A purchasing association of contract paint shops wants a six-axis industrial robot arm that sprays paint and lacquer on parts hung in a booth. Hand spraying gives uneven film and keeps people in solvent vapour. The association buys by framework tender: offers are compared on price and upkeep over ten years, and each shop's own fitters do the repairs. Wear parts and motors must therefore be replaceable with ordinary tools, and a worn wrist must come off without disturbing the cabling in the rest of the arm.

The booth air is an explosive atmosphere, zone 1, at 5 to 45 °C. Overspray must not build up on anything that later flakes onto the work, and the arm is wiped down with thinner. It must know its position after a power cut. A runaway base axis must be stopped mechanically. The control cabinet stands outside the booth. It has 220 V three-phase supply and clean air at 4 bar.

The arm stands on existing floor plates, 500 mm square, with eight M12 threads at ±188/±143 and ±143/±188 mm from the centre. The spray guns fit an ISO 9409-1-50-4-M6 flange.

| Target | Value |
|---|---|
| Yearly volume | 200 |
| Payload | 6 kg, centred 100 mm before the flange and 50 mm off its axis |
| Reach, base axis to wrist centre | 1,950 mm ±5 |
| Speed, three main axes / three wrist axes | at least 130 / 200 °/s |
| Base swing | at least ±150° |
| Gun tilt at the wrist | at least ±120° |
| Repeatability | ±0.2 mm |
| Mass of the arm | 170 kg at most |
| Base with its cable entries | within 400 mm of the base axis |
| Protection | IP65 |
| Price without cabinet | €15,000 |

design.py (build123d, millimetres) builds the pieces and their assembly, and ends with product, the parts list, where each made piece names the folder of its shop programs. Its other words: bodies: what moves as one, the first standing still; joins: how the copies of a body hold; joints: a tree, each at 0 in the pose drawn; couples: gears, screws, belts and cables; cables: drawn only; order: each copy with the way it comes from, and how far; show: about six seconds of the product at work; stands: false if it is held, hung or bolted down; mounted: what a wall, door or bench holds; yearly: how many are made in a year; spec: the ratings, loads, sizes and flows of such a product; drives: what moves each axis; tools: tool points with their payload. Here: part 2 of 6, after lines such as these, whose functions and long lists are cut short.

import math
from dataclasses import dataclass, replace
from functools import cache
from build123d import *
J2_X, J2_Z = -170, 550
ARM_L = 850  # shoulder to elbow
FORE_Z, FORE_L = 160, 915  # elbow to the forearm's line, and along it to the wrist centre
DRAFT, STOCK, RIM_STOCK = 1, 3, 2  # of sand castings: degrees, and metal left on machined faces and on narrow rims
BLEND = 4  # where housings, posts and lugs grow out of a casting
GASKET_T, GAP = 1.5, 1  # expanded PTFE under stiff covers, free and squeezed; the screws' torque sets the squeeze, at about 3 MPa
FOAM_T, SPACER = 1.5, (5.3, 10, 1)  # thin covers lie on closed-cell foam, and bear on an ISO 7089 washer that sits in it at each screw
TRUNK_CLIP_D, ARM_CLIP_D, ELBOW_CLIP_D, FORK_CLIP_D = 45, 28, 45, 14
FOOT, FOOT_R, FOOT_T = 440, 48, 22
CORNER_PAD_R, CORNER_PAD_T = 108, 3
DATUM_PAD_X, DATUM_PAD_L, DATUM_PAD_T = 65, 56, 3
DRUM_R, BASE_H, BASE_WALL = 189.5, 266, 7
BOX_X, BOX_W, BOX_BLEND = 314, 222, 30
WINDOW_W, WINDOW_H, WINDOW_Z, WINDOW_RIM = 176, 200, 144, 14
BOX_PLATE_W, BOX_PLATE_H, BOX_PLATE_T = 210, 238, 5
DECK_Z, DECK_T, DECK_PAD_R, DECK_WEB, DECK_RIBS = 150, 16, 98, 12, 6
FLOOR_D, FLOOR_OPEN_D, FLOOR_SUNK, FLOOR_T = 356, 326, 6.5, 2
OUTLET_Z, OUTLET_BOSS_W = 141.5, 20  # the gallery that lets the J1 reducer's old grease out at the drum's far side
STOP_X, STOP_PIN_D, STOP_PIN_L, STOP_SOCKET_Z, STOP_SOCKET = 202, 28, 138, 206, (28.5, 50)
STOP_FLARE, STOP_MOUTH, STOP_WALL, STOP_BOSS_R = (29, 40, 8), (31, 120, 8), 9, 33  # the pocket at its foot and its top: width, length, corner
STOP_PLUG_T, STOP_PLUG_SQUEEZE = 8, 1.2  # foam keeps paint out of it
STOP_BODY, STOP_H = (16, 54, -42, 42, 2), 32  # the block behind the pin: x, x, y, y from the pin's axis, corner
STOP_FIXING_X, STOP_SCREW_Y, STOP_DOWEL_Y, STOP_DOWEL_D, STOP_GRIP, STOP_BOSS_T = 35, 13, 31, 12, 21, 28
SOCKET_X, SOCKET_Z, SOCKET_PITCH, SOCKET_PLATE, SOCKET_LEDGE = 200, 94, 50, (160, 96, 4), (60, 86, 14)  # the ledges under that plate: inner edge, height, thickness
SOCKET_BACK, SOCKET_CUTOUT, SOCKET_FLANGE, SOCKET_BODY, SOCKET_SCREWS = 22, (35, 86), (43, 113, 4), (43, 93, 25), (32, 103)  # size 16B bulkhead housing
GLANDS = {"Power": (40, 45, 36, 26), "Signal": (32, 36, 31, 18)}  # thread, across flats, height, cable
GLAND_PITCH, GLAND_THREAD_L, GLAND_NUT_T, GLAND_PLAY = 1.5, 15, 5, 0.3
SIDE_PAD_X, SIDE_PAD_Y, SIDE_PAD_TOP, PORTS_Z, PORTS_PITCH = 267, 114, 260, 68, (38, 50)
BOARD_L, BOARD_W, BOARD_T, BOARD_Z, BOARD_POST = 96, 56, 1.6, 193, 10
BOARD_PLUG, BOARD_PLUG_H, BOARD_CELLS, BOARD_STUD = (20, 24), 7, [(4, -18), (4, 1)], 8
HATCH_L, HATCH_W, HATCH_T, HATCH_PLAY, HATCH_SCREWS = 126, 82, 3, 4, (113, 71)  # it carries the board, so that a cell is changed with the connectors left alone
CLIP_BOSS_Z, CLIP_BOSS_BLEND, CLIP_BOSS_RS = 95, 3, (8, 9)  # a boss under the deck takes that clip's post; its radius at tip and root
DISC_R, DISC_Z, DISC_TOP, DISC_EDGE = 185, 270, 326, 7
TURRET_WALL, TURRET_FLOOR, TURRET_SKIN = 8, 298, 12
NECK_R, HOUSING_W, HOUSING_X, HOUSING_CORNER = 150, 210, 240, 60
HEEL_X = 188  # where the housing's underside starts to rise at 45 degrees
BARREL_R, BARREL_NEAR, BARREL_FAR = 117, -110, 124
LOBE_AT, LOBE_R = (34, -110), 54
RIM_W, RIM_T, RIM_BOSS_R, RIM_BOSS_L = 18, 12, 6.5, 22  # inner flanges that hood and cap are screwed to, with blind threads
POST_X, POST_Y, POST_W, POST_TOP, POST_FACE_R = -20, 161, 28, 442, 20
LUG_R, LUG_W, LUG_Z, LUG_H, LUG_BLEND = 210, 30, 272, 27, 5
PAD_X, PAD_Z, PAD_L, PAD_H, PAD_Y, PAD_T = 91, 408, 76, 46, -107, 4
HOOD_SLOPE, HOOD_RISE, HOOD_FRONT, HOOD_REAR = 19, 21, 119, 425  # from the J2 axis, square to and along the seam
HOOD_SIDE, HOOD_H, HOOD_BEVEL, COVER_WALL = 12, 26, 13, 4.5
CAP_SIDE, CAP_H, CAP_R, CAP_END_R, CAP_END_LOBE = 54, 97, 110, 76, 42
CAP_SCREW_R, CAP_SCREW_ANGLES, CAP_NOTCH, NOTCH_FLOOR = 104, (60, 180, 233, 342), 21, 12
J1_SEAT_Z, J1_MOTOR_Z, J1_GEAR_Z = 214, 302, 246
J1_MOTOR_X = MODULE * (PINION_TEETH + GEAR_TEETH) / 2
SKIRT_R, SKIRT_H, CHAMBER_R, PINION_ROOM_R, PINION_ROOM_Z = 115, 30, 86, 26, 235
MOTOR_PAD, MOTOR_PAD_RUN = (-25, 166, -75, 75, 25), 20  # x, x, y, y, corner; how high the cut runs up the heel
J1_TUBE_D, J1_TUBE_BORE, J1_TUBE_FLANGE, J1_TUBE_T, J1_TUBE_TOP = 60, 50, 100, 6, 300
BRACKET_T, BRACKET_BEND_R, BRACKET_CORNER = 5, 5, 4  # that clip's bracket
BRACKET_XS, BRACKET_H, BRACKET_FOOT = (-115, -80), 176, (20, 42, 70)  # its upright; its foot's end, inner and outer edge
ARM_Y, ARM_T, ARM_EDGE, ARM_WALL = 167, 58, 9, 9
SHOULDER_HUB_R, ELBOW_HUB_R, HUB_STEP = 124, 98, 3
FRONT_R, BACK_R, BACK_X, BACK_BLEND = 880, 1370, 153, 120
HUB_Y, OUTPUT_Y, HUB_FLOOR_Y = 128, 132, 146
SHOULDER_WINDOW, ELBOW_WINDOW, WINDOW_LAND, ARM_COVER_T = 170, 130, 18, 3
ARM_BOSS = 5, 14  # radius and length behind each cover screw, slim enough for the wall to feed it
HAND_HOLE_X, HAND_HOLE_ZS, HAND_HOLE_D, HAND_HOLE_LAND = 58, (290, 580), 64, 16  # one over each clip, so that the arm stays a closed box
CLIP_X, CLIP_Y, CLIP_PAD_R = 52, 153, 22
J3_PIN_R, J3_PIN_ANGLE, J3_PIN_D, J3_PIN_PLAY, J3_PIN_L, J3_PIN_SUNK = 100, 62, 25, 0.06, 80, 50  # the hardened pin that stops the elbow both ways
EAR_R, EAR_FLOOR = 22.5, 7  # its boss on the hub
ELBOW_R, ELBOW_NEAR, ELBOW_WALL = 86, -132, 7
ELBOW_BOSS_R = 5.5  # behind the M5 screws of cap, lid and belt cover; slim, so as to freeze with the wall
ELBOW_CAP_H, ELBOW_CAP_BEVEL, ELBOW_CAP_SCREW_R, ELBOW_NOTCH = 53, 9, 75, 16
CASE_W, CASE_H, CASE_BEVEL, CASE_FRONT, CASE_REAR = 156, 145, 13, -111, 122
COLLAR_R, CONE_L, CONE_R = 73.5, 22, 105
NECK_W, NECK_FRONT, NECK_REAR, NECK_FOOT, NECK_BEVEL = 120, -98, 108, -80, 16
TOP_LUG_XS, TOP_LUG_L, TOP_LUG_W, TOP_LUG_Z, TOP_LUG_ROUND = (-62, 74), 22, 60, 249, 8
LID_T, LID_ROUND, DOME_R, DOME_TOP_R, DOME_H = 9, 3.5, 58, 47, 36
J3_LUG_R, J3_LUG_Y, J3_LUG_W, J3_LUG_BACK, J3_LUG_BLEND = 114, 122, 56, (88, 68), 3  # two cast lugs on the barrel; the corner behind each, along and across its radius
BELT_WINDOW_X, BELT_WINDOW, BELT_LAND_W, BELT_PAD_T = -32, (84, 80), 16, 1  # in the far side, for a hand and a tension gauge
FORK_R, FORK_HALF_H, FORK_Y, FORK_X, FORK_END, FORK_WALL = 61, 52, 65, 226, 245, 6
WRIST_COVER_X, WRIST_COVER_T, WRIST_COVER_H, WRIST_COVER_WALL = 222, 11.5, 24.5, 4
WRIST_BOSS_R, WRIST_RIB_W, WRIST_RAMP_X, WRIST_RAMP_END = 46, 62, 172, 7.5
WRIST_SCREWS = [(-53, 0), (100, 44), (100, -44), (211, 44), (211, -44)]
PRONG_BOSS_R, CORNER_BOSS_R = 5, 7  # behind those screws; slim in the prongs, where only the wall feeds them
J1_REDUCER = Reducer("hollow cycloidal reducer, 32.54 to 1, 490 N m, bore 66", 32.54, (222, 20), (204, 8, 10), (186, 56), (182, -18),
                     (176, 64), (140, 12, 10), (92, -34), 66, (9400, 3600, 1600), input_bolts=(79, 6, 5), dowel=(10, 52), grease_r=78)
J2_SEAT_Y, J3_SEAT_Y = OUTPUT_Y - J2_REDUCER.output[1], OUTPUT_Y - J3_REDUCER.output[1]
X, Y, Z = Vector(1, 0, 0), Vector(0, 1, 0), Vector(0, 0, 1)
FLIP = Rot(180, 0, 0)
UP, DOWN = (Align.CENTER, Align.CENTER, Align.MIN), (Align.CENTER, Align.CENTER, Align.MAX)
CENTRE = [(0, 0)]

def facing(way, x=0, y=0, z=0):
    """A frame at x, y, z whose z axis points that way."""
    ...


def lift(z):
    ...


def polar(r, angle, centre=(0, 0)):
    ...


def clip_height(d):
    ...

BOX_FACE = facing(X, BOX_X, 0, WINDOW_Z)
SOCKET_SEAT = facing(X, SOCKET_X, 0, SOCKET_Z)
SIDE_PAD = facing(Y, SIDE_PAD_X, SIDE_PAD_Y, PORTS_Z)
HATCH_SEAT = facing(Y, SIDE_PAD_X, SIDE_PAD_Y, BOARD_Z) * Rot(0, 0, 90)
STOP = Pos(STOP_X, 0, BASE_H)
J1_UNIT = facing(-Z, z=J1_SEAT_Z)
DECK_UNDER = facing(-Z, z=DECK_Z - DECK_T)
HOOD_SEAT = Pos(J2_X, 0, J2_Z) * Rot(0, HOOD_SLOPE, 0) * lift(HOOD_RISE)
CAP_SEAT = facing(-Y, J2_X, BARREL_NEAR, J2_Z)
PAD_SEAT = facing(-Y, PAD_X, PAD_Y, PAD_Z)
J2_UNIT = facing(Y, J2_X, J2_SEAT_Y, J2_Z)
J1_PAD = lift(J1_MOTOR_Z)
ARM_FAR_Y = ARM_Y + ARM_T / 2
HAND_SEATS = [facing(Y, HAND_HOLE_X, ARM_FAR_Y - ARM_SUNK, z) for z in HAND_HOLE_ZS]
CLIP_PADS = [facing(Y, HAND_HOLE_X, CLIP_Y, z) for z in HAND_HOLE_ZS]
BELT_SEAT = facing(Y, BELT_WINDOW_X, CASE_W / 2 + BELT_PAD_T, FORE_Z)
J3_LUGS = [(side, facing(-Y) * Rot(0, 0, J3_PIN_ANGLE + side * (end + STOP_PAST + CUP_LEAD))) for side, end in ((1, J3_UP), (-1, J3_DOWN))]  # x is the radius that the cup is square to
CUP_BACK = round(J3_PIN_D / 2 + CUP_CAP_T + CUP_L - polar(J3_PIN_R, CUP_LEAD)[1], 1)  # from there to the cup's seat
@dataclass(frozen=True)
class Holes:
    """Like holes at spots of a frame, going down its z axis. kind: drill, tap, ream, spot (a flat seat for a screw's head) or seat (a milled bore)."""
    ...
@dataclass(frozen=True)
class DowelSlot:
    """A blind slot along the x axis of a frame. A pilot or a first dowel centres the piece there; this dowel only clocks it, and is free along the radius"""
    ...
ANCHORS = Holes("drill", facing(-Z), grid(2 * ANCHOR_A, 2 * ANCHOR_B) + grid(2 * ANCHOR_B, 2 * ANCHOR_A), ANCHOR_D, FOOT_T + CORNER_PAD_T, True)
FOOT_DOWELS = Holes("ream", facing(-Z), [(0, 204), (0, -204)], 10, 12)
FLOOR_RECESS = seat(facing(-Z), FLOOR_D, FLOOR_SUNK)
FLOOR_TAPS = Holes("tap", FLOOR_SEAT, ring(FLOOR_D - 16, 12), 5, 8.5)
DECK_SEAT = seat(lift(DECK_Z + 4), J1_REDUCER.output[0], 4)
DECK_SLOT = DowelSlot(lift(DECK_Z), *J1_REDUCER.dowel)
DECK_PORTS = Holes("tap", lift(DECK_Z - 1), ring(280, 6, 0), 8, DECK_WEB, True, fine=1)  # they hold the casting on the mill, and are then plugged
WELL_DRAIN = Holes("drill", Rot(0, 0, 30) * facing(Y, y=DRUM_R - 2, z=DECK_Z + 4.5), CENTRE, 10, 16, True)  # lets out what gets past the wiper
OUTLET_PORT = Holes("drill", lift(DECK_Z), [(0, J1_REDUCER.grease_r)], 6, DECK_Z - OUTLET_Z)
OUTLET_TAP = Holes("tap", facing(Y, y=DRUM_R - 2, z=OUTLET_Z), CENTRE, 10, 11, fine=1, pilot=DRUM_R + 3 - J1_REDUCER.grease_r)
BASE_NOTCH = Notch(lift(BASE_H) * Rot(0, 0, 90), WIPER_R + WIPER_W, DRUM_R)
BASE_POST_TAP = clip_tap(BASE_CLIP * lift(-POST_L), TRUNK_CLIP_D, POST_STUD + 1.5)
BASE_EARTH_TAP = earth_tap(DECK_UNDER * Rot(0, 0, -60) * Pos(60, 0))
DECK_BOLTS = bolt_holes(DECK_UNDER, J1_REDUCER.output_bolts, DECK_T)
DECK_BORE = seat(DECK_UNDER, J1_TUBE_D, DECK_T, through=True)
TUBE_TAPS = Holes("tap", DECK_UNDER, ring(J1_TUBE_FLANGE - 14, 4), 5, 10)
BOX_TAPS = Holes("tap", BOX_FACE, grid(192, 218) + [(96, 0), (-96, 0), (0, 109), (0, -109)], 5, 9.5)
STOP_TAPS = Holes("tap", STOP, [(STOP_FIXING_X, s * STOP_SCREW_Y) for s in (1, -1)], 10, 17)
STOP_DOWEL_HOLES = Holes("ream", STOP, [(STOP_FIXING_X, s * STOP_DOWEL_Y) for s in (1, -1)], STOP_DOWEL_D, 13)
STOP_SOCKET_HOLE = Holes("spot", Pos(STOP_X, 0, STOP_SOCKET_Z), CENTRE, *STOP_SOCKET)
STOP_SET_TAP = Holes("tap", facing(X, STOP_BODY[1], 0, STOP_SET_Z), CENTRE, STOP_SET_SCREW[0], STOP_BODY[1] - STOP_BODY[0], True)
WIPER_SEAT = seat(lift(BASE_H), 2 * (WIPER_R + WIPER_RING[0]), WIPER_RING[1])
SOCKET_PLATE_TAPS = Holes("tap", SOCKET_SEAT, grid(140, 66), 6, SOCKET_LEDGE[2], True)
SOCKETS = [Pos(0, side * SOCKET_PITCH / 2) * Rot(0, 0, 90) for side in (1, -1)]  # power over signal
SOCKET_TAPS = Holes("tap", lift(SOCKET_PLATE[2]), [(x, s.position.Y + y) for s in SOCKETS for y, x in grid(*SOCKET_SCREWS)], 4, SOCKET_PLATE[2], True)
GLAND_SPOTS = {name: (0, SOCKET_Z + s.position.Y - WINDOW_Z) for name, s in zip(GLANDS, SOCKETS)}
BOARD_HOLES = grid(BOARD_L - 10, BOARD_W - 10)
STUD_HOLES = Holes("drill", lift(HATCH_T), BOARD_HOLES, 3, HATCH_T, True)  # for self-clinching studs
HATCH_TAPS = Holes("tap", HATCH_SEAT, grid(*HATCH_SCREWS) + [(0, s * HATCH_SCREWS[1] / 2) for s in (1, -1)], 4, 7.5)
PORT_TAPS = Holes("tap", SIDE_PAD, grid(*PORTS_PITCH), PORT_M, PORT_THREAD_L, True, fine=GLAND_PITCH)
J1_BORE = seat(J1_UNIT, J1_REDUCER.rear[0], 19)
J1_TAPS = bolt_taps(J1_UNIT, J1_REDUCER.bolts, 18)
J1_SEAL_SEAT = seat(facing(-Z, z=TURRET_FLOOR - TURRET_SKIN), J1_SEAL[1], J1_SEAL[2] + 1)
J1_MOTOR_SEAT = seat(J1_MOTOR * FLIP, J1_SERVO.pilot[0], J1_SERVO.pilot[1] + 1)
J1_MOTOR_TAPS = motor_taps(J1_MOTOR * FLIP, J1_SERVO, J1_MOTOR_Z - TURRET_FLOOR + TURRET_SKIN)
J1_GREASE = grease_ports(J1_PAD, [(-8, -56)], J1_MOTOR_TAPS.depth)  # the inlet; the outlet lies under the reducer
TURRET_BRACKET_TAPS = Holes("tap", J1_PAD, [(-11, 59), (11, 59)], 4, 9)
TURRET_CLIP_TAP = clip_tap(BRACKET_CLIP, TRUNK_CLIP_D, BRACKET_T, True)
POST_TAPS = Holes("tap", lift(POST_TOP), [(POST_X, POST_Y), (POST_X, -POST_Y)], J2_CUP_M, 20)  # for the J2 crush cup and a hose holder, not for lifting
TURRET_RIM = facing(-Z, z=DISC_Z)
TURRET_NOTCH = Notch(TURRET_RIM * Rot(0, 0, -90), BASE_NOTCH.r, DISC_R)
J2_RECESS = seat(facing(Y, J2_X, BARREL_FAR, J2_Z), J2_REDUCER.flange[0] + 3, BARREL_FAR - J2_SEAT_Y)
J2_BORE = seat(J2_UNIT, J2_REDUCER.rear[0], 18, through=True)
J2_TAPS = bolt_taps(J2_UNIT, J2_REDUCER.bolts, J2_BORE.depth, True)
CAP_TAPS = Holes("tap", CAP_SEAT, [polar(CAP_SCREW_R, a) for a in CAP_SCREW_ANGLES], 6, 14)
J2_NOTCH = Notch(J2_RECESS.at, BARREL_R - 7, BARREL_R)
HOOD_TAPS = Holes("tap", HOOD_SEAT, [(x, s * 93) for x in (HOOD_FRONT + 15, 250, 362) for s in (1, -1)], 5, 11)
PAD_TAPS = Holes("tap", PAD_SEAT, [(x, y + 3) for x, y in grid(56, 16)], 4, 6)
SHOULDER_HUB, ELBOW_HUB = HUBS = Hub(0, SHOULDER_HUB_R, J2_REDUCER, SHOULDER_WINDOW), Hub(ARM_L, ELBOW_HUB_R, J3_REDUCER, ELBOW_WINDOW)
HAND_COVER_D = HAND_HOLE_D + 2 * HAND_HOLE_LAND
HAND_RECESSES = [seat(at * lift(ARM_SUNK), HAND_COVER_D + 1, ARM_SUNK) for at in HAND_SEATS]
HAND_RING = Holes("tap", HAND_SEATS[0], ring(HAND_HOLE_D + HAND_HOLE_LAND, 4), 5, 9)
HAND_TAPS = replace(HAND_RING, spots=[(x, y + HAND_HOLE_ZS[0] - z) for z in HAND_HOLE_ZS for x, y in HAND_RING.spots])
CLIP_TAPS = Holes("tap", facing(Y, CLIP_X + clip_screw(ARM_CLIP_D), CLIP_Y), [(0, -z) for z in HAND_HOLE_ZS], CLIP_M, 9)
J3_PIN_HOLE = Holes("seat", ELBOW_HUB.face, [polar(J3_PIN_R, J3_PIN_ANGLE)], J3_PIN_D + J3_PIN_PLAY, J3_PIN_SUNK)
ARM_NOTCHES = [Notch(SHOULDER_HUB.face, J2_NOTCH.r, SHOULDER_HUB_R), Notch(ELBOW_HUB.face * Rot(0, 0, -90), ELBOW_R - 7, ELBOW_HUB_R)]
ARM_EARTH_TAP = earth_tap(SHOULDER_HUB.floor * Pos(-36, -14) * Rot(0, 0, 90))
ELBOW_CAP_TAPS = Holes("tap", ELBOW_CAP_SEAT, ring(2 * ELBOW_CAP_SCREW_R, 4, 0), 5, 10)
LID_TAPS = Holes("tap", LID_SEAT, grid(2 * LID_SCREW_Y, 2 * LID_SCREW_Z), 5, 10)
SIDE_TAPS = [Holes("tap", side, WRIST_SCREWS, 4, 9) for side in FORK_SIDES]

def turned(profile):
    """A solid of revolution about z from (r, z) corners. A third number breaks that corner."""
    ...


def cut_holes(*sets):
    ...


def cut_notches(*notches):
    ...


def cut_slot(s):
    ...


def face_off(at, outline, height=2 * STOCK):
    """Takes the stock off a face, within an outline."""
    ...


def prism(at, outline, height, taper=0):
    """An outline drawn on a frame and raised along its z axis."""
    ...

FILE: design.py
def drafted(at, outline, height):
    """An outline on a parting plane, raised to both sides with draft."""
    with BuildPart() as body:
        add(prism(at, outline, height, DRAFT))
        mirror(about=Plane(at))
    return body.part


def stacked(levels):
    """A solid through outlines at heights, straight from one to the next."""
    with BuildPart() as body:
        loft([lift(z) * outline for z, outline in levels], ruled=True)
    return body.part


def disc(r, spots=CENTRE):
    with BuildSketch() as outline:
        with Locations(*spots):
            Circle(r)
    return outline.sketch


def oblong(x0, x1, y0, y1, corner=0):
    with BuildSketch() as outline:
        with Locations(((x0 + x1) / 2, (y0 + y1) / 2)):
            Rectangle(x1 - x0, y1 - y0)
        if corner:
            fillet(outline.vertices(), corner)
    return outline.sketch


def panel(length, width, corner=0):
    return oblong(-length / 2, length / 2, -width / 2, width / 2, corner)


def slot(length, width):
    with BuildSketch() as outline:
        SlotOverall(length, width)
    return outline.sketch


def polygon(*corners):
    with BuildSketch() as outline:
        Polygon(*corners, align=None)
    return outline.sketch


def flat_piece(outline, thickness, holes=(), openings=()):
    with BuildPart() as plate:
        extrude(outline, thickness, dir=Z)
        for opening in openings:
            extrude(opening, thickness, dir=Z, mode=Mode.SUBTRACT)
        cut_holes(*holes)
    return plate.part


def gasket(outline, opening, taps, t=GASKET_T):
    """It lies on z = 0 at its free thickness."""
    return flat_piece(outline, t, [taps.clearance(t)], [opening])


def foam_gasket(outline, opening, taps):
    """Its holes grip the spacers."""
    return flat_piece(outline, FOAM_T, openings=[opening, disc(SPACER[1] / 2, taps.spots)])


def bracket(b):
    y = clip_height(b.clip_d)
    with BuildPart() as angle:
        with BuildSketch(Plane.YZ.offset(b.ends[0])):
            Polygon((y, 0), (y + b.leg, 0), (y + b.leg, b.t), (y + b.t, b.t), (y + b.t, b.leg), (y, b.leg), align=None)
        extrude(amount=b.ends[1] - b.ends[0])
        cut_holes(*b.holes)
    return angle.part


# ---- Base: aluminium, heat-treated to T6, parted at the top of the foot
def base_plan(inset=0):
    with BuildSketch() as plan:
        Circle(DRUM_R - inset)
        add(oblong(0, BOX_X + 2 * STOCK - inset, inset - BOX_W / 2, BOX_W / 2 - inset))
        fillet(plan.vertices().filter_by_position(Axis.X, DRUM_R / 2, DRUM_R), BOX_BLEND + inset)
    return plan.sketch


SIDE_PAD_LEAN = round((SIDE_PAD_TOP - FOOT_T) * math.tan(math.radians(DRAFT)))
SIDE_PAD_W, SIDE_PAD_STOCK = HATCH_W + 2 * SIDE_PAD_LEAN, STOCK + SIDE_PAD_LEAN


def stop_pocket():
    """The room in which the stop pin bends, to either side."""
    mouth = BASE_H - STOP_PLUG_T - 1
    with BuildPart() as pocket:
        add(stacked([(STOP_SOCKET_Z, panel(*STOP_FLARE)), (mouth, panel(*STOP_MOUTH))]))
        add(prism(lift(mouth), panel(*STOP_MOUTH), 2 * STOP_PLUG_T, -DRAFT))
    return pocket.part


def stop_boss():
    """The wall round that pocket, and the pin's socket under it."""
    low, top, foot, mouth = STOP_SOCKET_Z - STOP_WALL, BASE_H - BASE_WALL + 1, STOP_FLARE[1] / 2 + STOP_WALL / 2, STOP_MOUTH[1] / 2 + STOP_WALL
    with BuildPart() as boss:
        with BuildSketch(Plane.YZ):
            Polygon((foot, low), (mouth, top - 7), (mouth, top), (-mouth, top), (-mouth, top - 7), (-foot, low), align=None)
        extrude(amount=STOP_MOUTH[0] / 2 + STOP_WALL + 2, both=True)
        with Locations((0, 0, low - STOP_SOCKET[1])):
            Cylinder(STOP_BOSS_R, STOP_SOCKET[1] + 2 * STOP_WALL, align=UP)
    return boss.part


@cache
def base_skin():
    with BuildPart() as skin:
        with BuildSketch(Plane.XY.offset(FOOT_T)) as foot:
            RectangleRounded(FOOT, FOOT, FOOT_R)
            with Locations((DATUM_PAD_X, 0)):
                Rectangle(DATUM_PAD_L, FOOT + 2 * DATUM_PAD_T)
        extrude(amount=-FOOT_T - STOCK, taper=DRAFT)
        with BuildSketch(Plane.XY.offset(FOOT_T)):  # raised corners for the anchor bolts
            with GridLocations(FOOT, FOOT, 2, 2):
                Circle(CORNER_PAD_R)
            RectangleRounded(FOOT - 2, FOOT - 2, FOOT_R - 1, mode=Mode.INTERSECT)
        extrude(amount=CORNER_PAD_T, taper=30)
        add(prism(lift(FOOT_T), base_plan(), BASE_H + STOCK - FOOT_T, DRAFT))
        with BuildSketch(Plane.XZ) as blend:  # where the drum meets the foot
            with Locations((DRUM_R - 2, FOOT_T - 1)):
                Rectangle(9, 9, align=Align.MIN)
            with Locations((DRUM_R + 7.5, FOOT_T + 8)):
                Circle(8.2, mode=Mode.SUBTRACT)
        revolve(axis=Axis.Z)
        add(prism(Pos(SIDE_PAD_X, 0, FOOT_T), oblong(-SIDE_PAD_W / 2, SIDE_PAD_W / 2, 0, SIDE_PAD_Y + SIDE_PAD_STOCK), SIDE_PAD_TOP - FOOT_T, DRAFT))
        add(Pos(STOP_X, 0) * stop_pocket(), mode=Mode.SUBTRACT)
    return skin.part


@cache
def base_room():
    inner, lean = DRUM_R - BASE_WALL, math.tan(math.radians(DRAFT))
    under, over = DECK_Z - DECK_WEB - 1, DECK_Z - 1
    ledge, pad = FOOT_T - STOCK, DECK_Z - DECK_T - STOCK
    at_deck, at_top = inner - (under - FOOT_T) * lean, inner - (BASE_H - FOOT_T) * lean
    with BuildPart() as room:
        add(prism(lift(FOOT_T + BASE_WALL), oblong(DRUM_R - 50, BOX_X, BASE_WALL - BOX_W / 2, BOX_W / 2 - BASE_WALL, 4),
                  BASE_H - FOOT_T - 2 * BASE_WALL, DRAFT))
        add(prism(BOX_FACE * lift(-WINDOW_RIM), panel(BOX_W, BASE_H), WINDOW_RIM), mode=Mode.SUBTRACT)
        with Locations((0, 0, under)):  # the drum goes on above the deck
            Cylinder(at_deck + BASE_WALL - 1, BASE_H, align=UP, mode=Mode.SUBTRACT)
        add(prism(STOP * lift(-STOP_BOSS_T), oblong(*STOP_BODY[:4], 6), STOP_BOSS_T), mode=Mode.SUBTRACT)
        add(prism(BOX_FACE * lift(-2 * WINDOW_RIM), panel(WINDOW_W, WINDOW_H, 12), 5 * WINDOW_RIM))
        add(turned([(0, -30), (FLOOR_OPEN_D / 2, -30), (FLOOR_OPEN_D / 2, ledge), (inner, ledge, 4), (at_deck, under, 6),
                    (DECK_PAD_R - 8, under), (DECK_PAD_R - 14, pad), (J1_TUBE_D / 2 - STOCK, pad), (J1_TUBE_D / 2 - STOCK, DECK_Z + 4),
                    (DECK_PAD_R, DECK_Z + 4), (DECK_PAD_R + 5, over), (at_deck, over, 6), (at_top, BASE_H + 30), (0, BASE_H + 30)]))
        with PolarLocations(0, DECK_RIBS, 30):  # ribs under the deck
            add(prism(facing(-Y, y=4), polygon((DECK_PAD_R - 6, under + 1), (inner, under - 45), (inner, under + 1)), 8), mode=Mode.SUBTRACT)
        add(prism(lift(pad + 1), oblong(-OUTLET_BOSS_W / 2, OUTLET_BOSS_W / 2, J1_REDUCER.grease_r, inner + 1), DECK_WEB), mode=Mode.SUBTRACT)
        add(Pos(STOP_X, 0) * stop_boss(), mode=Mode.SUBTRACT)
        with Locations(BASE_POST_TAP.places(STOCK)[0].position):
            Cone(*CLIP_BOSS_RS, under - CLIP_BOSS_Z + STOCK, align=UP, mode=Mode.SUBTRACT)
        fillet(room.edges(Select.LAST).sort_by(Axis.Z)[-1], CLIP_BOSS_BLEND)
        edge, height, thickness = SOCKET_LEDGE
        for turn in (0, 180):
            add(prism(SOCKET_SEAT * Rot(0, 0, turn) * lift(-thickness), oblong(edge, BOX_W / 2, -height / 2, height / 2, 4), thickness + STOCK), mode=Mode.SUBTRACT)
        add(prism(HATCH_SEAT * lift(-20), hatch_opening(), 55))
    return room.part


def make_base():
    with BuildPart() as base:
        add(base_skin())
        add(base_room(), mode=Mode.SUBTRACT)
        face_off(facing(-Z), panel(2 * FOOT, 2 * FOOT))
        face_off(lift(BASE_H), panel(2 * FOOT, 2 * FOOT))
        face_off(BOX_FACE, panel(2 * FOOT, 2 * FOOT), 4 * STOCK)
        face_off(DECK_UNDER, disc(DECK_PAD_R - 7))
        face_off(BASE_POST_TAP.at, disc(CLIP_BOSS_RS[1], BASE_POST_TAP.spots))
        face_off(SOCKET_SEAT, panel(SOCKET_PLATE[0] + 4, SOCKET_PLATE[1], 10))
        face_off(SIDE_PAD, panel(SIDE_PAD_W + 2, 2 * BASE_H), 2 * SIDE_PAD_STOCK)
        cut_holes(ANCHORS, FOOT_DOWELS, FLOOR_RECESS, FLOOR_TAPS, DECK_SEAT, DECK_PORTS, WELL_DRAIN, DECK_BOLTS, DECK_BORE, TUBE_TAPS,
                  OUTLET_PORT, OUTLET_TAP, BASE_POST_TAP, BASE_EARTH_TAP, BOX_TAPS, SOCKET_PLATE_TAPS, HATCH_TAPS, PORT_TAPS,
                  STOP_TAPS, STOP_DOWEL_HOLES, STOP_SOCKET_HOLE, WIPER_SEAT)
        cut_slot(DECK_SLOT)
        cut_notches(BASE_NOTCH)
    return base.part


def make_floor_plate():
    return flat_piece(disc(FLOOR_D / 2 - 1), FLOOR_T, [FLOOR_TAPS.clearance(FLOOR_T)])

def make_floor_gasket():
    return foam_gasket(disc(FLOOR_D / 2 - 1), disc(FLOOR_OPEN_D / 2), FLOOR_TAPS)


def hatch_opening():
    return panel(BOARD_L + HATCH_PLAY, BOARD_W + HATCH_PLAY, 3)


def make_connector_plate():
    """It carries only the glands. With these slackened it slides back along the cabinet's cables, and the plugs lie open"""
    return flat_piece(panel(BOX_PLATE_W, BOX_PLATE_H, 4), BOX_PLATE_T, [BOX_TAPS.clearance(BOX_PLATE_T)],
                      [disc((GLANDS[name][0] + GLAND_PLAY) / 2, [spot]) for name, spot in GLAND_SPOTS.items()])


def make_socket_plate():
    length, width, t = SOCKET_PLATE
    return flat_piece(panel(length, width, 4), t, [SOCKET_PLATE_TAPS.clearance(t), SOCKET_TAPS], [place * panel(*SOCKET_CUTOUT, 3) for place in SOCKETS])


def make_battery_hatch():
    return flat_piece(panel(HATCH_L, HATCH_W, 4), HATCH_T, [HATCH_TAPS.clearance(HATCH_T), STUD_HOLES])


def make_hatch_gasket():
    return gasket(panel(HATCH_L, HATCH_W, 4), hatch_opening(), HATCH_TAPS)


def make_connector_gasket():
    return gasket(panel(BOX_PLATE_W, BOX_PLATE_H, 4), panel(WINDOW_W, WINDOW_H, 12), BOX_TAPS)


STOP_HOLES = [STOP_TAPS.clearance(STOP_H), STOP_TAPS.seats(STOP_GRIP, 18, STOP_H - STOP_GRIP)]
STOP_DOWEL_SEAT = replace(STOP_DOWEL_HOLES, at=FLIP, spots=[(STOP_FIXING_X, -STOP_DOWEL_Y)])
STOP_SLOT = DowelSlot(STOP_DOWEL_SEAT.places()[0] * Rot(0, 0, 90), STOP_DOWEL_D, 2 * STOP_DOWEL_Y, deeper=1)


def make_stop_block():
    """It keeps the pin from bending out of the lug's way, and its set screw holds the pin in its socket."""
    with BuildPart() as block:
        add(flat_piece(oblong(*STOP_BODY), STOP_H, [*STOP_HOLES, STOP_DOWEL_SEAT, STOP_SET_TAP]))
        cut_slot(STOP_SLOT)
    return block.part


STOP_PIN_PROFILE = [(0, 0), (STOP_PIN_D / 2, 0, 3), (STOP_PIN_D / 2, STOP_PIN_L, 3), (0, STOP_PIN_L)]


def make_stop_pin():
    return turned(STOP_PIN_PROFILE)


def make_stop_plug():
    width, length, corner = STOP_MOUTH
    with BuildSketch() as outline:
        RectangleRounded(width + STOP_PLUG_SQUEEZE, length + STOP_PLUG_SQUEEZE, corner)
        Circle((STOP_PIN_D - STOP_PLUG_SQUEEZE) / 2, mode=Mode.SUBTRACT)
    return flat_piece(outline.sketch, STOP_PLUG_T)


def make_battery_board():
    pegs = Holes("drill", lift(BOARD_T), [(x + s * 23.25, y - s * 6) for x, y in BOARD_CELLS for s in (1, -1)], 2.64, BOARD_T, True)  # of two Keystone 2460 AA holders
    return flat_piece(panel(BOARD_L, BOARD_W), BOARD_T, [Holes("drill", lift(BOARD_T), BOARD_HOLES, 3.2, BOARD_T, True), pegs])


# ---- Turret: aluminium, parted on y = 0
SIDE = facing(-Y)  # outlines on it are drawn in x and z


def teardrop(r, lobe_r):
    """The shoulder's barrel with the lobe that the harness runs in."""
    toward = math.degrees(math.atan2(LOBE_AT[1], LOBE_AT[0]))
    spread = math.degrees(math.acos((r - lobe_r) / math.hypot(*LOBE_AT)))
    a, b = toward + spread, toward - spread
    with BuildSketch() as outline:
        with BuildLine():
            ThreePointArc(polar(r, a), polar(r, toward + 180), polar(r, b))
            Line(polar(r, b), polar(lobe_r, b, LOBE_AT))
            ThreePointArc(polar(lobe_r, b, LOBE_AT), polar(lobe_r, toward, LOBE_AT), polar(lobe_r, a, LOBE_AT))
            Line(polar(lobe_r, a, LOBE_AT), polar(r, a))
        make_face()
    return outline.sketch


def cap_outline(inset=0):
    return teardrop(BARREL_R - 2 - inset, LOBE_R - 2 - inset)


def housing_plan(inset=0):
    half = HOUSING_W / 2 - inset
    with BuildSketch() as plan:
        Circle(NECK_R - inset)
        Rectangle(2 * NECK_R, 2 * half, mode=Mode.INTERSECT)
        Polygon((0, -half), (HOUSING_X - 4 - inset, -half), (HOUSING_X - inset, 0), (HOUSING_X - 4 - inset, half), (0, half), align=None)
        fillet(plan.vertices().group_by(Axis.X)[-2], HOUSING_CORNER - inset)
    return plan.sketch


def housing_side(inset, top):
    """From the floor to a line that lies top above the hood's seat."""
    front, rear = [(HOOD_SEAT * Pos(u, 0, top)).position for u in (10, HOOD_REAR + 20)]
    heel, floor = HEEL_X - 1.4 * inset, TURRET_FLOOR - TURRET_SKIN + 1.5 * inset
    knee = heel - (DISC_TOP - floor)
    return polygon((-NECK_R - 10, floor), (knee, floor), (rear.X, floor + rear.X - knee), (rear.X, rear.Z), (front.X, front.Z), (-NECK_R - 10, J2_Z))


def hood_outline(inset=0):
    with BuildSketch() as outline:
        add(oblong(HOOD_FRONT + 1 + inset, HOOD_REAR - 2 - inset, inset - HOUSING_W / 2, HOUSING_W / 2 - inset))
        fillet(outline.vertices().group_by(Axis.X)[-1], HOUSING_CORNER + 2 - inset)
        fillet(outline.vertices().group_by(Axis.X)[0], 6)
    return outline.sketch


def turret_skirt():
    """It hangs into the base and holds the J1 reducer and gears."""
    low, neck = J1_SEAT_Z - STOCK, CHAMBER_R + TURRET_WALL + 2
    with BuildPart() as skirt:
        add(turned([(0, low), (SKIRT_R, low), (SKIRT_R, J1_SEAT_Z + SKIRT_H, 4), (neck, J1_SEAT_Z + SKIRT_H + 6), (neck, TURRET_FLOOR), (0, TURRET_FLOOR)]))
        with Locations((J1_MOTOR_X, 0, PINION_ROOM_Z - TURRET_WALL)):
            Cylinder(PINION_ROOM_R + TURRET_WALL, TURRET_FLOOR - PINION_ROOM_Z, align=UP)
    return skirt.part


def turret_lug():
    """It meets the stop pin, and blends into the disc on both sides."""
    with BuildPart() as lug:
        with BuildSketch(Plane.XY.offset(DISC_Z)) as plan:
            Circle(DISC_R - 0.2)
            add(oblong(-LUG_R - 1, 0, -LUG_W / 2, LUG_W / 2))
            fillet(plan.vertices().filter_by_position(Axis.X, -DISC_R, 0), LUG_BLEND)
        extrude(amount=DISC_TOP - DISC_Z)
        add(drafted(SIDE, oblong(-LUG_R, 8 - DISC_R, LUG_Z, LUG_Z + LUG_H, 3), LUG_W / 2 + LUG_BLEND + 1), mode=Mode.INTERSECT)
    return lug.part


@cache
def turret_skin():
    with BuildPart() as housing:
        add(prism(lift(DISC_Z), housing_plan(), J2_Z))
        add(drafted(SIDE, housing_side(0, STOCK + 1.5), HOUSING_W / 2 + 5), mode=Mode.INTERSECT)
    with BuildPart() as posts:
        with BuildSketch(Plane.XY.offset(DISC_Z)):
            with Locations((POST_X, 0)):
                Polygon((POST_W / 2 + 3, 0), (POST_W / 2, POST_Y), (-POST_W / 2, POST_Y), (-POST_W / 2 - 3, 0), (-POST_W / 2, -POST_Y), (POST_W / 2, -POST_Y), align=None)
            with Locations(*POST_TAPS.spots):
                Circle(POST_W / 2)
        extrude(amount=J2_Z)
        add(drafted(SIDE, oblong(-NECK_R, NECK_R, DISC_TOP - TURRET_SKIN, POST_TOP + 5), DISC_R), mode=Mode.INTERSECT)
    with BuildPart() as skin:
        with BuildSketch(Plane.XZ) as section:
            Polygon((0, DISC_Z - RIM_STOCK), (DISC_R, DISC_Z - RIM_STOCK), (DISC_R, DISC_TOP - 4), (HOUSING_W / 2 - 5, DISC_TOP), (0, DISC_TOP), align=None)
            fillet(section.vertices().group_by(Axis.X)[-1].sort_by(Axis.Y)[-1], DISC_EDGE)
        revolve(axis=Axis.Z)
        add([housing.part, posts.part, turret_skirt()])
        disc_top = skin.faces().filter_by(GeomType.CONE).sort_by(Axis.Z)[-1]
        fillet(disc_top.edges().sort_by(SortBy.LENGTH)[:-1], BLEND)
        add(prism(facing(-Y, J2_X, 0, J2_Z), teardrop(BARREL_R, LOBE_R), STOCK - BARREL_NEAR, DRAFT))
        add(prism(facing(Y, J2_X, 0, J2_Z), disc(BARREL_R - 0.2), BARREL_FAR + STOCK, DRAFT))
        add(turret_lug())
        add(prism(PAD_SEAT * lift(-STOCK), panel(PAD_L + 3, PAD_H + 3, 5), STOCK + 2, 10))
    return skin.part


@cache
def turret_underside():
    """The pockets in the disc."""
    rim, ceiling = DISC_R - TURRET_WALL, TURRET_FLOOR - TURRET_SKIN
    with BuildPart() as pockets:
        with BuildSketch(Plane.XY.offset(ceiling)):
            Circle(rim)
            add(housing_plan(), mode=Mode.SUBTRACT)
        extrude(amount=DISC_TOP - TURRET_SKIN - 1 - ceiling)
        with Locations((0, 0, ceiling)):
            Cylinder(rim, ceiling - J1_SEAT_Z + 30, align=DOWN)
        add(turret_skirt(), mode=Mode.SUBTRACT)
        add(prism(lift(LUG_Z + 2), oblong(-DISC_R, TURRET_WALL - NECK_R, -LUG_W / 2, LUG_W / 2), DISC_TOP - LUG_Z), mode=Mode.SUBTRACT)  # a rib backs the lug
    return pockets.part


@cache
def turret_room():
    wall, bulkhead, ceiling = TURRET_WALL, J2_SEAT_Y - J2_BORE.depth, TURRET_FLOOR - TURRET_SKIN
    inside = CAP_SEAT * lift(-RIM_T) * FLIP
    with BuildPart() as room:
        add(prism(lift(DISC_Z), housing_plan(wall), J2_Z))
        add(prism(facing(-Y, y=HOUSING_W), housing_side(wall, -RIM_T), 2 * HOUSING_W), mode=Mode.INTERSECT)
        add(prism(facing(Y, J2_X, bulkhead, J2_Z), disc(BARREL_R - 3), HOUSING_W), mode=Mode.SUBTRACT)
        add(prism(lift(ceiling), oblong(*(size + by for size, by in zip(MOTOR_PAD, (3, 2, 3, -3, 0)))), J1_MOTOR_Z + STOCK - ceiling), mode=Mode.SUBTRACT)
        add(prism(HOOD_SEAT * lift(-RIM_T - 1), hood_outline(RIM_W), RIM_T + 30))
        add(prism(inside, disc(BARREL_R - wall - 1), bulkhead - BARREL_NEAR - RIM_T))
        add(prism(facing(-Y, J2_X, -wall, J2_Z), cap_outline(wall), -BARREL_NEAR - RIM_T - wall))
        add(prism(CAP_SEAT * lift(-RIM_T - 1), cap_outline(RIM_W), RIM_T + 30))
        with Locations(*HOOD_TAPS.places(), *CAP_TAPS.places()):
            Cylinder(RIM_BOSS_R, RIM_BOSS_L, align=DOWN, mode=Mode.SUBTRACT)
        with Locations(J2_UNIT):
            add(turned([(0, -J2_BORE.depth - 1), (J2_BORE.d / 2 - STOCK, -J2_BORE.depth - 1), (J2_BORE.d / 2 - STOCK, STOCK),
                        (J2_RECESS.d / 2 - STOCK, STOCK), (J2_RECESS.d / 2 - STOCK, J2_RECESS.depth + 30), (0, J2_RECESS.depth + 30)]))
        add(turned([(0, J1_SEAT_Z - 30), (J1_BORE.d / 2 - STOCK, J1_SEAT_Z - 30), (J1_BORE.d / 2 - STOCK, J1_SEAT_Z + J1_BORE.depth - 2),
                    (CHAMBER_R, J1_SEAT_Z + J1_BORE.depth), (CHAMBER_R, ceiling, 3), (J1_TUBE_D / 2 + 3, ceiling), (J1_TUBE_D / 2 + 3, DISC_TOP), (0, DISC_TOP)]))
        with Locations((J1_MOTOR_X, 0, PINION_ROOM_Z)):
            Cylinder(PINION_ROOM_R, DISC_TOP - PINION_ROOM_Z, align=UP)
    return room.part


def make_turret():
    with BuildPart() as turret:
        add(turret_skin())
        add(turret_room(), mode=Mode.SUBTRACT)
        add(turret_underside(), mode=Mode.SUBTRACT)
        face_off(J1_UNIT, disc(DISC_R))
        face_off(TURRET_RIM, disc(DISC_R + 1) - disc(NECK_R))
        face_off(POST_TAPS.at, disc(POST_FACE_R, POST_TAPS.spots))
        face_off(J1_PAD, oblong(*MOTOR_PAD), MOTOR_PAD_RUN)
        face_off(HOOD_SEAT, oblong(HOOD_FRONT, HOOD_REAR + 20, -HOUSING_W, HOUSING_W))
        face_off(CAP_SEAT, cap_outline(-4))
        face_off(J2_RECESS.at, disc(BARREL_R + 2))
        face_off(PAD_SEAT, panel(PAD_L + 8, PAD_H + 8))
        cut_holes(J1_BORE, J1_TAPS, J1_SEAL_SEAT, J1_MOTOR_SEAT, J1_MOTOR_TAPS, J1_GREASE, TURRET_BRACKET_TAPS, POST_TAPS,
                  J2_RECESS, J2_BORE, J2_TAPS, CAP_TAPS, HOOD_TAPS, PAD_TAPS)
        cut_notches(TURRET_NOTCH, J2_NOTCH)
    return turret.part


def make_turret_plate():
    return flat_piece(panel(PAD_L, PAD_H, 4), PAD_T, [PAD_TAPS.clearance(PAD_T)])


BRACKET_BEND_Z = BRACKET_T + BRACKET_BEND_R
BRACKET_BEND_Y = clip_height(TRUNK_CLIP_D) + BRACKET_BEND_Z
BRACKET_HOLES = [TURRET_CLIP_TAP, TURRET_BRACKET_TAPS.clearance(BRACKET_T)]


def turret_bracket_foot():
    (x0, x1), (end, inner, outer) = BRACKET_XS, BRACKET_FOOT
    with BuildSketch() as outline:
        Polygon((x0, BRACKET_BEND_Y), (x1, BRACKET_BEND_Y), (x1, inner), (end, inner), (end, outer), (x0, outer), align=None)
        fillet(outline.vertices().sort_by(Axis.Y)[2:], BRACKET_CORNER)
    return outline.sketch


def turret_bracket_upright():
    """Drawn from the end of the bend."""
    with BuildSketch() as outline:
        add(oblong(*BRACKET_XS, 0, BRACKET_H - BRACKET_BEND_Z))
        fillet(outline.vertices().group_by(Axis.Y)[-1], BRACKET_CORNER)
    return outline.sketch


def make_turret_bracket():
    """Its upright stands well aside from the J1 axis, where the harness twists"""
    with BuildPart() as plate:
        extrude(turret_bracket_foot(), BRACKET_T, dir=Z)
        revolve(plate.faces().sort_by(Axis.Y)[0], Axis((0, BRACKET_BEND_Y, BRACKET_BEND_Z), -X), 90)
        add(prism(facing(-Y, 0, BRACKET_BEND_Y - BRACKET_BEND_R, BRACKET_BEND_Z), turret_bracket_upright(), BRACKET_T))
        cut_holes(*BRACKET_HOLES)
    return plate.part


# ---- Cast covers. Each stands on its sealing face, z = 0; its casting is a skin and the room in it.
def finished_cover(casting, holes):
    with BuildPart() as cover:
        add(casting[0])
        add(casting[1], mode=Mode.SUBTRACT)
        split(bisect_by=Plane.XY)
        cut_holes(*holes)
    return cover.part


def notches(taps, width, floor, top):
    """Pockets that open outward from a cap's screws and widen upward."""
    with BuildPart() as pockets:
        for x, y in taps.spots:
            angle, height = math.degrees(math.atan2(y, x)), top - floor
            grown = width + 2 * height * math.tan(math.radians(DRAFT))
            add(prism(Pos(x, y, top) * Rot(0, 0, angle) * Pos(width, 0) * FLIP, slot(2 * width + grown, grown), height, DRAFT))
    return pockets.part


def notched_cap(outside, inside, taps, width, height):
    with BuildPart() as room:
        add(stacked(inside))
        add(notches(taps, width + 2 * COVER_WALL, -2 * RIM_STOCK, height), mode=Mode.SUBTRACT)
    with BuildPart() as cap:
        add(stacked(outside))
        fillet(cap.faces().sort_by(Axis.Z)[-1].edges(), 3)
        add(notches(taps, width, NOTCH_FLOOR + RIM_STOCK, height + 1), mode=Mode.SUBTRACT)
    return cap.part, room.part


HOOD_HOLES = [HOOD_TAPS.clearance(10), HOOD_TAPS.seats(10, 10, HOOD_H - 10)]
CAP_HOLES = [CAP_TAPS.clearance(NOTCH_FLOOR), CAP_TAPS.seats(NOTCH_FLOOR, 16, RIM_STOCK)]
ELBOW_CAP_HOLES = [ELBOW_CAP_TAPS.clearance(NOTCH_FLOOR), ELBOW_CAP_TAPS.seats(NOTCH_FLOOR, 12, RIM_STOCK)]
LID_HOLES = [LID_TAPS.clearance(5), LID_TAPS.seats(5, 10, LID_T - 5)]
WRIST_COVER_HOLES = [SIDE_TAPS[0].clearance(6), SIDE_TAPS[0].seats(6, 8, WRIST_COVER_T - 6)]


def hood_casting():
    with BuildPart() as room:
        add(stacked([(-2 * RIM_STOCK, hood_outline(6)), (HOOD_SIDE - 2, hood_outline(6.5)), (HOOD_H - COVER_WALL, hood_outline(HOOD_BEVEL + 4))]))
        with Locations(*[(x, y, -2 * RIM_STOCK) for x, y in HOOD_TAPS.spots]):
            Cone(9, 10, HOOD_H + RIM_STOCK, align=UP, mode=Mode.SUBTRACT)
    with BuildPart() as hood:
        add(stacked([(-RIM_STOCK, hood_outline()), (HOOD_SIDE, hood_outline(0.5)), (HOOD_H, hood_outline(HOOD_BEVEL))]))
        fillet(hood.faces().sort_by(Axis.Z)[-1].edges(), 5)
    return hood.part, room.part


def make_hood():
    return finished_cover(hood_casting(), HOOD_HOLES)


def make_hood_gasket():
    return gasket(hood_outline(), hood_outline(RIM_W), HOOD_TAPS)


def shoulder_cap_casting():
    wall, side_lobe = COVER_WALL + 0.5, LOBE_R - 4
    outside = [(-RIM_STOCK, cap_outline()), (CAP_SIDE, teardrop(CAP_R, side_lobe)), (CAP_H, teardrop(CAP_END_R, CAP_END_LOBE))]
    inside = [(-2 * RIM_STOCK, cap_outline(wall)), (CAP_SIDE - 2, teardrop(CAP_R - wall, side_lobe - wall)),
              (CAP_H - wall, teardrop(CAP_END_R - 2.5, CAP_END_LOBE - 4))]
    return notched_cap(outside, inside, CAP_TAPS, CAP_NOTCH, CAP_H)


def make_shoulder_cap():
    return finished_cover(shoulder_cap_casting(), CAP_HOLES)


def make_shoulder_gasket():
    return gasket(cap_outline(), cap_outline(RIM_W), CAP_TAPS)


ELBOW_CAP_R = ELBOW_R - 2.3


def elbow_cap_casting():
    r, side, wall = ELBOW_CAP_R, ELBOW_CAP_H - ELBOW_CAP_BEVEL, COVER_WALL + 0.5
    outside = [(-RIM_STOCK, disc(r)), (side, disc(r - 1)), (ELBOW_CAP_H, disc(r - ELBOW_CAP_BEVEL))]
    inside = [(-2 * RIM_STOCK, disc(r - wall)), (side - 2, disc(r - 1 - wall)), (ELBOW_CAP_H - wall, disc(r - ELBOW_CAP_BEVEL - 2))]
    return notched_cap(outside, inside, ELBOW_CAP_TAPS, ELBOW_NOTCH, ELBOW_CAP_H)


def make_elbow_cap():
    return finished_cover(elbow_cap_casting(), ELBOW_CAP_HOLES)


def make_elbow_gasket():
    return gasket(disc(ELBOW_CAP_R), disc(ELBOW_CAP_SCREW_R - 7), ELBOW_CAP_TAPS)


def case_section(inset=0):
    """The elbow box, across: bevelled, and falling a little to both sides of the parting."""
    y, z, bevel = CASE_W / 2 - inset, CASE_H / 2 - inset, CASE_BEVEL - 0.6 * inset
    edge = z - (y - bevel) * math.tan(math.radians(DRAFT))
    half = [(y, bevel - edge), (y, edge - bevel), (y - bevel, edge), (0, z), (bevel - y, edge)]
    return polygon(*half, *[(-a, -b) for a, b in half])


def case_opening():
    with BuildSketch() as opening:
        add(case_section(ELBOW_WALL))
        with Locations(*LID_TAPS.spots):
            Circle(ELBOW_BOSS_R, mode=Mode.SUBTRACT)
    return opening.sketch


def lid_casting():
    with BuildPart() as lid:
        add(prism(lift(-RIM_STOCK), case_section(), LID_T + RIM_STOCK, 3 * DRAFT))
        fillet(lid.faces().sort_by(Axis.Z)[-1].edges(), LID_ROUND)
        with Locations((0, 0, LID_T)):
            Cone(DOME_R, DOME_TOP_R, DOME_H - LID_T, align=UP)
        fillet(lid.faces().sort_by(Axis.Z)[-1].edges(), 12)
    return lid.part, turned([(0, -2 * RIM_STOCK), (DOME_R, -2 * RIM_STOCK), (DOME_TOP_R - 3, DOME_H - 5, 7), (0, DOME_H - 5)])


def make_elbow_lid():
    return finished_cover(lid_casting(), LID_HOLES)


def make_lid_gasket():
    return gasket(case_section(), case_opening(), LID_TAPS)


def keyhole(r, half, end, blend):
    """A circle with a band toward +x."""
    with BuildSketch() as outline:
        Circle(r)
        add(oblong(0, end, -half, half))
        fillet(outline.vertices().group_by(Axis.X)[-1], 5)
        fillet(outline.vertices().filter_by_position(Axis.X, 1, r), blend)
    return outline.sketch


def wrist_outline(inset=0):
    return keyhole(FORK_R - inset, FORK_HALF_H - inset, WRIST_COVER_X - inset, 30 + inset)


def wrist_rib(inset=0):
    return keyhole(WRIST_BOSS_R - inset, WRIST_RIB_W / 2 - inset, WRIST_COVER_X - 4 - inset, 6 + inset)


def wrist_opening():
    with BuildSketch() as opening:
        add(wrist_outline(FORK_WALL))
        with Locations(*WRIST_SCREWS[:3]):
            Circle(PRONG_BOSS_R, mode=Mode.SUBTRACT)
        with Locations(*WRIST_SCREWS[3:]):
            Circle(CORNER_BOSS_R, mode=Mode.SUBTRACT)
    return opening.sketch


def wrist_cover_body(inset):
    """The cover's outside, or with the wall as inset its inside: a tray with a rib over the belt, sloping off at the root."""
    low = -RIM_STOCK - inset
    slope = (WRIST_COVER_H - WRIST_RAMP_END) / (WRIST_COVER_X - WRIST_RAMP_X)
    with BuildPart() as body:
        add(stacked([(low, wrist_outline(inset)), (WRIST_COVER_T - inset, wrist_outline(inset + 1.2))]))
        add(stacked([(WRIST_COVER_T - inset - 1, wrist_rib(inset)), (WRIST_COVER_H - inset, wrist_rib(inset + 3.5))]))
        if not inset:
            fillet(body.faces().sort_by(Axis.Z)[-1].edges(), 3)
        split(bisect_by=Plane((WRIST_RAMP_X, 0, WRIST_COVER_H - inset), z_dir=(slope, 0, 1)), keep=Keep.BOTTOM)
    return body.part


def wrist_cover_casting():
    with BuildPart() as room:
        add(wrist_cover_body(WRIST_COVER_WALL))
        with Locations(*[(x, y, -2 * WRIST_COVER_WALL) for x, y in WRIST_SCREWS]):
            Cone(7, 8, WRIST_COVER_H, align=UP, mode=Mode.SUBTRACT)
    return wrist_cover_body(0), room.part


def make_wrist_cover():
    return finished_cover(wrist_cover_casting(), WRIST_COVER_HOLES)


def make_wrist_gasket():
    return gasket(wrist_outline(), wrist_opening(), SIDE_TAPS[0])


# ---- Lower arm: a hollow aluminium casting, parted in its middle plane
def crossing(c0, r0, c1, r1):
    """Where two circles cross, on the left of the line from the first centre to the second."""
    span = math.dist(c0, c1)
    toward = math.degrees(math.atan2(c1[1] - c0[1], c1[0] - c0[0]))
    return polar(r0, toward + math.degrees(math.acos((r0**2 + span**2 - r1**2) / (2 * r0 * span))), c0)


def arm_outline(inset=0):
    """Five tangent arcs: shoulder hub, blend, back, elbow hub, hollow front."""
    low, top = (0, 0), (0, ARM_L)
    front = crossing(low, SHOULDER_HUB_R + FRONT_R, top, ELBOW_HUB_R + FRONT_R)
    back = (BACK_X - BACK_R, ARM_L - math.sqrt((BACK_R - ELBOW_HUB_R) ** 2 - (BACK_R - BACK_X) ** 2))
    blend = crossing(back, BACK_R + BACK_BLEND, low, SHOULDER_HUB_R + BACK_BLEND)

    def toward(centre, r, other):
        return polar(r - inset, math.degrees(math.atan2(other[1] - centre[1], other[0] - centre[0])), centre)

    a, b = toward(low, SHOULDER_HUB_R, front), toward(low, SHOULDER_HUB_R, blend)
    c, d, e = toward(back, BACK_R, blend), toward(back, BACK_R, top), toward(top, ELBOW_HUB_R, front)
    with BuildSketch() as outline:
        with BuildLine():
            ThreePointArc(a, (0, inset - SHOULDER_HUB_R), b)
            RadiusArc(b, c, BACK_BLEND + inset)
            RadiusArc(c, d, inset - BACK_R)
            ThreePointArc(d, (0, ARM_L + ELBOW_HUB_R - inset), e)
            RadiusArc(e, a, FRONT_R + inset)
        make_face()
    return outline.sketch


@cache
def arm_skin():
    with BuildPart() as skin:
        add(drafted(facing(-Y, y=ARM_Y), arm_outline(), ARM_T / 2))
        faces = skin.faces().filter_by(Plane.XZ).sort_by(Axis.Y)
        fillet(faces[0].edges() + faces[-1].edges(), ARM_EDGE)
        for hub in HUBS:
            add(prism(facing(-Y, 0, ARM_Y - ARM_T / 2 + ARM_EDGE, hub.z), disc(hub.r - HUB_STEP), ARM_Y - ARM_T / 2 + ARM_EDGE - HUB_Y + STOCK, 3 * DRAFT))
        x, z = J3_PIN_HOLE.spots[0]
        add(prism(facing(-Y, x, ARM_Y, ARM_L + z), disc(EAR_R), ARM_Y - HUB_Y + STOCK, DRAFT))
        add(prism(facing(Y, x, ARM_Y, ARM_L + z), disc(EAR_R), HUB_Y + J3_PIN_SUNK + EAR_FLOOR - ARM_Y, DRAFT))
    return skin.part


def hub_pad_r(hub):
    return hub.unit.output_bolts[0] / 2 + 12


@cache
def arm_room():
    near, far = ARM_Y - ARM_T / 2 + ARM_WALL, ARM_FAR_Y - ARM_WALL
    with BuildPart() as room:
        add(prism(facing(-Y, y=far), arm_outline(ARM_WALL + 0.5), far - near))
        fillet(room.edges().filter_by(GeomType.CIRCLE), 4)
        for hub in HUBS:
            with Locations(facing(Y, 0, 0, hub.z)):  # a trough round the bolted floor keeps the wall even
                add(turned([(hub_pad_r(hub) + 12, HUB_Y + ARM_WALL, 2), (hub.r - ARM_WALL - 6, HUB_Y + ARM_WALL, 2), (hub.r - ARM_WALL - 6, near + 1), (hub_pad_r(hub) + 6, near + 1)]))
            add(prism(hub.floor, disc(hub_pad_r(hub)), 2.5), mode=Mode.SUBTRACT)
        for taps in (SHOULDER_HUB.taps, ELBOW_HUB.taps, HAND_TAPS):
            with Locations(*taps.places()):
                Cylinder(*ARM_BOSS, align=DOWN, mode=Mode.SUBTRACT)
        with Locations(*J3_PIN_HOLE.places()):
            Cylinder(EAR_R - 2, ARM_FAR_Y - HUB_Y, align=DOWN, mode=Mode.SUBTRACT)
        for pad in CLIP_PADS:
            add(prism(pad * lift(near - CLIP_Y - 1), disc(CLIP_PAD_R), CLIP_Y - near + 1 + RIM_STOCK), mode=Mode.SUBTRACT)
        for hub in HUBS:
            add(prism(facing(Y, 0, ARM_Y, hub.z), disc(hub.window / 2), ARM_T))
        for at in HAND_SEATS:
            add(prism(at * lift(-20), disc(HAND_HOLE_D / 2), ARM_T - 10))
    return room.part

def make_lower_arm():
    with BuildPart() as arm:
        add(arm_skin())
        add(arm_room(), mode=Mode.SUBTRACT)
        for hub in HUBS:
            face_off(hub.face, disc(hub.r + 2 * EAR_R))
            face_off(hub.floor, disc(hub_pad_r(hub) + 2))
            cut_holes(*hub.seats, hub.bolts, hub.grease, hub.liner, hub.recess, hub.taps)
            cut_slot(hub.dowel_slot)
        for pad in CLIP_PADS:
            face_off(pad, disc(CLIP_PAD_R + 2))
        cut_holes(*HAND_RECESSES, HAND_TAPS, CLIP_TAPS, ARM_EARTH_TAP, J3_PIN_HOLE)
        cut_notches(*ARM_NOTCHES)
    return arm.part


def hub_cover(hub):
    return flat_piece(disc(hub.cover_d / 2), ARM_COVER_T, [hub.taps.clearance(ARM_COVER_T)])


def make_shoulder_hub_cover():
    return hub_cover(SHOULDER_HUB)


def make_elbow_hub_cover():
    return hub_cover(ELBOW_HUB)


def make_shoulder_hub_gasket():
    return foam_gasket(disc(SHOULDER_HUB.cover_d / 2), disc(SHOULDER_WINDOW / 2), SHOULDER_HUB.taps)


def make_elbow_hub_gasket():
    return foam_gasket(disc(ELBOW_HUB.cover_d / 2), disc(ELBOW_WINDOW / 2), ELBOW_HUB.taps)


def make_arm_cover():
    return flat_piece(disc(HAND_COVER_D / 2), ARM_COVER_T, [HAND_RING.clearance(ARM_COVER_T)])


def make_arm_gasket():
    return foam_gasket(disc(HAND_COVER_D / 2), disc(HAND_HOLE_D / 2), HAND_RING)


# ---- Elbow housing: aluminium, parted on y = 0
def elbow_neck(inset=0):
    """Between barrel and box, with bevelled front corners; with the wall as inset, the room in it."""
    top = FORE_Z - CASE_H / 2 + 2 * ELBOW_WALL
    side = polygon((NECK_FOOT + inset, 0), (ELBOW_R - 6 - inset, 0), (NECK_REAR - inset, 50), (NECK_REAR - inset, top), (NECK_FRONT + inset, top))
    with BuildPart() as neck:
        add(drafted(SIDE, side, NECK_W / 2 - inset))
        chamfer([face.edges().sort_by(Axis.X)[0] for face in neck.faces().filter_by(Plane.XZ)], NECK_BEVEL - 0.6 * inset)
    return neck.part


def top_lug(x):
    with BuildPart() as lug:
        add(drafted(SIDE, oblong(x - TOP_LUG_L / 2, x + TOP_LUG_L / 2, FORE_Z + CASE_H / 2 - 4, TOP_LUG_Z + 2.5), TOP_LUG_W / 2))
        fillet([edge for face in lug.faces().filter_by(Plane.XZ) for edge in face.edges().filter_by(Axis.Z)], TOP_LUG_ROUND)
    return lug.part


def stop_lugs():
    """They stand on the barrel over its bulkhead, and blend into it."""
    r, (back_r, back) = ELBOW_R - 2.5, J3_LUG_BACK
    corners = [(r / 2, CUP_BACK), (J3_LUG_R, CUP_BACK), (J3_LUG_R, CUP_BACK + 10), (back_r, back), (r / 2, back - 10)]
    with BuildPart() as lugs:
        with BuildSketch(Plane.XZ.offset(-J3_LUG_Y)) as outline:
            Circle(r)
            for side, at in J3_LUGS:
                add(SIDE.inverse() * at * polygon(*[(x, side * y) for x, y in corners][::side]))
            fillet(outline.vertices().filter_by(lambda v: abs(v.Y) > 0.01), J3_LUG_BLEND)
        extrude(amount=J3_LUG_W)
    return lugs.part


def belt_cover_outline(grown=0):
    return panel(*(size + 2 * (BELT_LAND_W + grown) for size in BELT_WINDOW), 8)


@cache
def elbow_skin():
    with BuildPart() as case:
        add(prism(facing(X, CASE_FRONT - 10, 0, FORE_Z), case_section(), CASE_REAR - CASE_FRONT + 20))
        add(drafted(SIDE, oblong(CASE_FRONT - STOCK - 1, CASE_REAR + STOCK + 1, 0, 2 * FORE_Z), CASE_W), mode=Mode.INTERSECT)
        with Locations(facing(X, CASE_FRONT, 0, FORE_Z)):  # the corners run out in a cone toward the collar
            add(turned([(0, -10), (COLLAR_R - 1.5, -10), (COLLAR_R - 1.5, 0), (CONE_R, CONE_L), (CONE_R, 300), (0, 300)]), mode=Mode.INTERSECT)
    with BuildPart() as skin:
        add(prism(SIDE, disc(ELBOW_R), STOCK - ELBOW_NEAR, DRAFT))
        add(prism(facing(Y), disc(ELBOW_R), BARREL_FAR + STOCK, DRAFT))
        add(elbow_neck())
        fillet(skin.edges(Select.NEW), BLEND)
        add([case.part, stop_lugs()])
        for x in TOP_LUG_XS:
            add(top_lug(x))
            fillet(skin.edges(Select.NEW), BLEND)
        add(prism(BELT_SEAT * lift(-BELT_PAD_T - 1), belt_cover_outline(0.5), BELT_PAD_T + 1 + RIM_STOCK, 3 * DRAFT))
    return skin.part
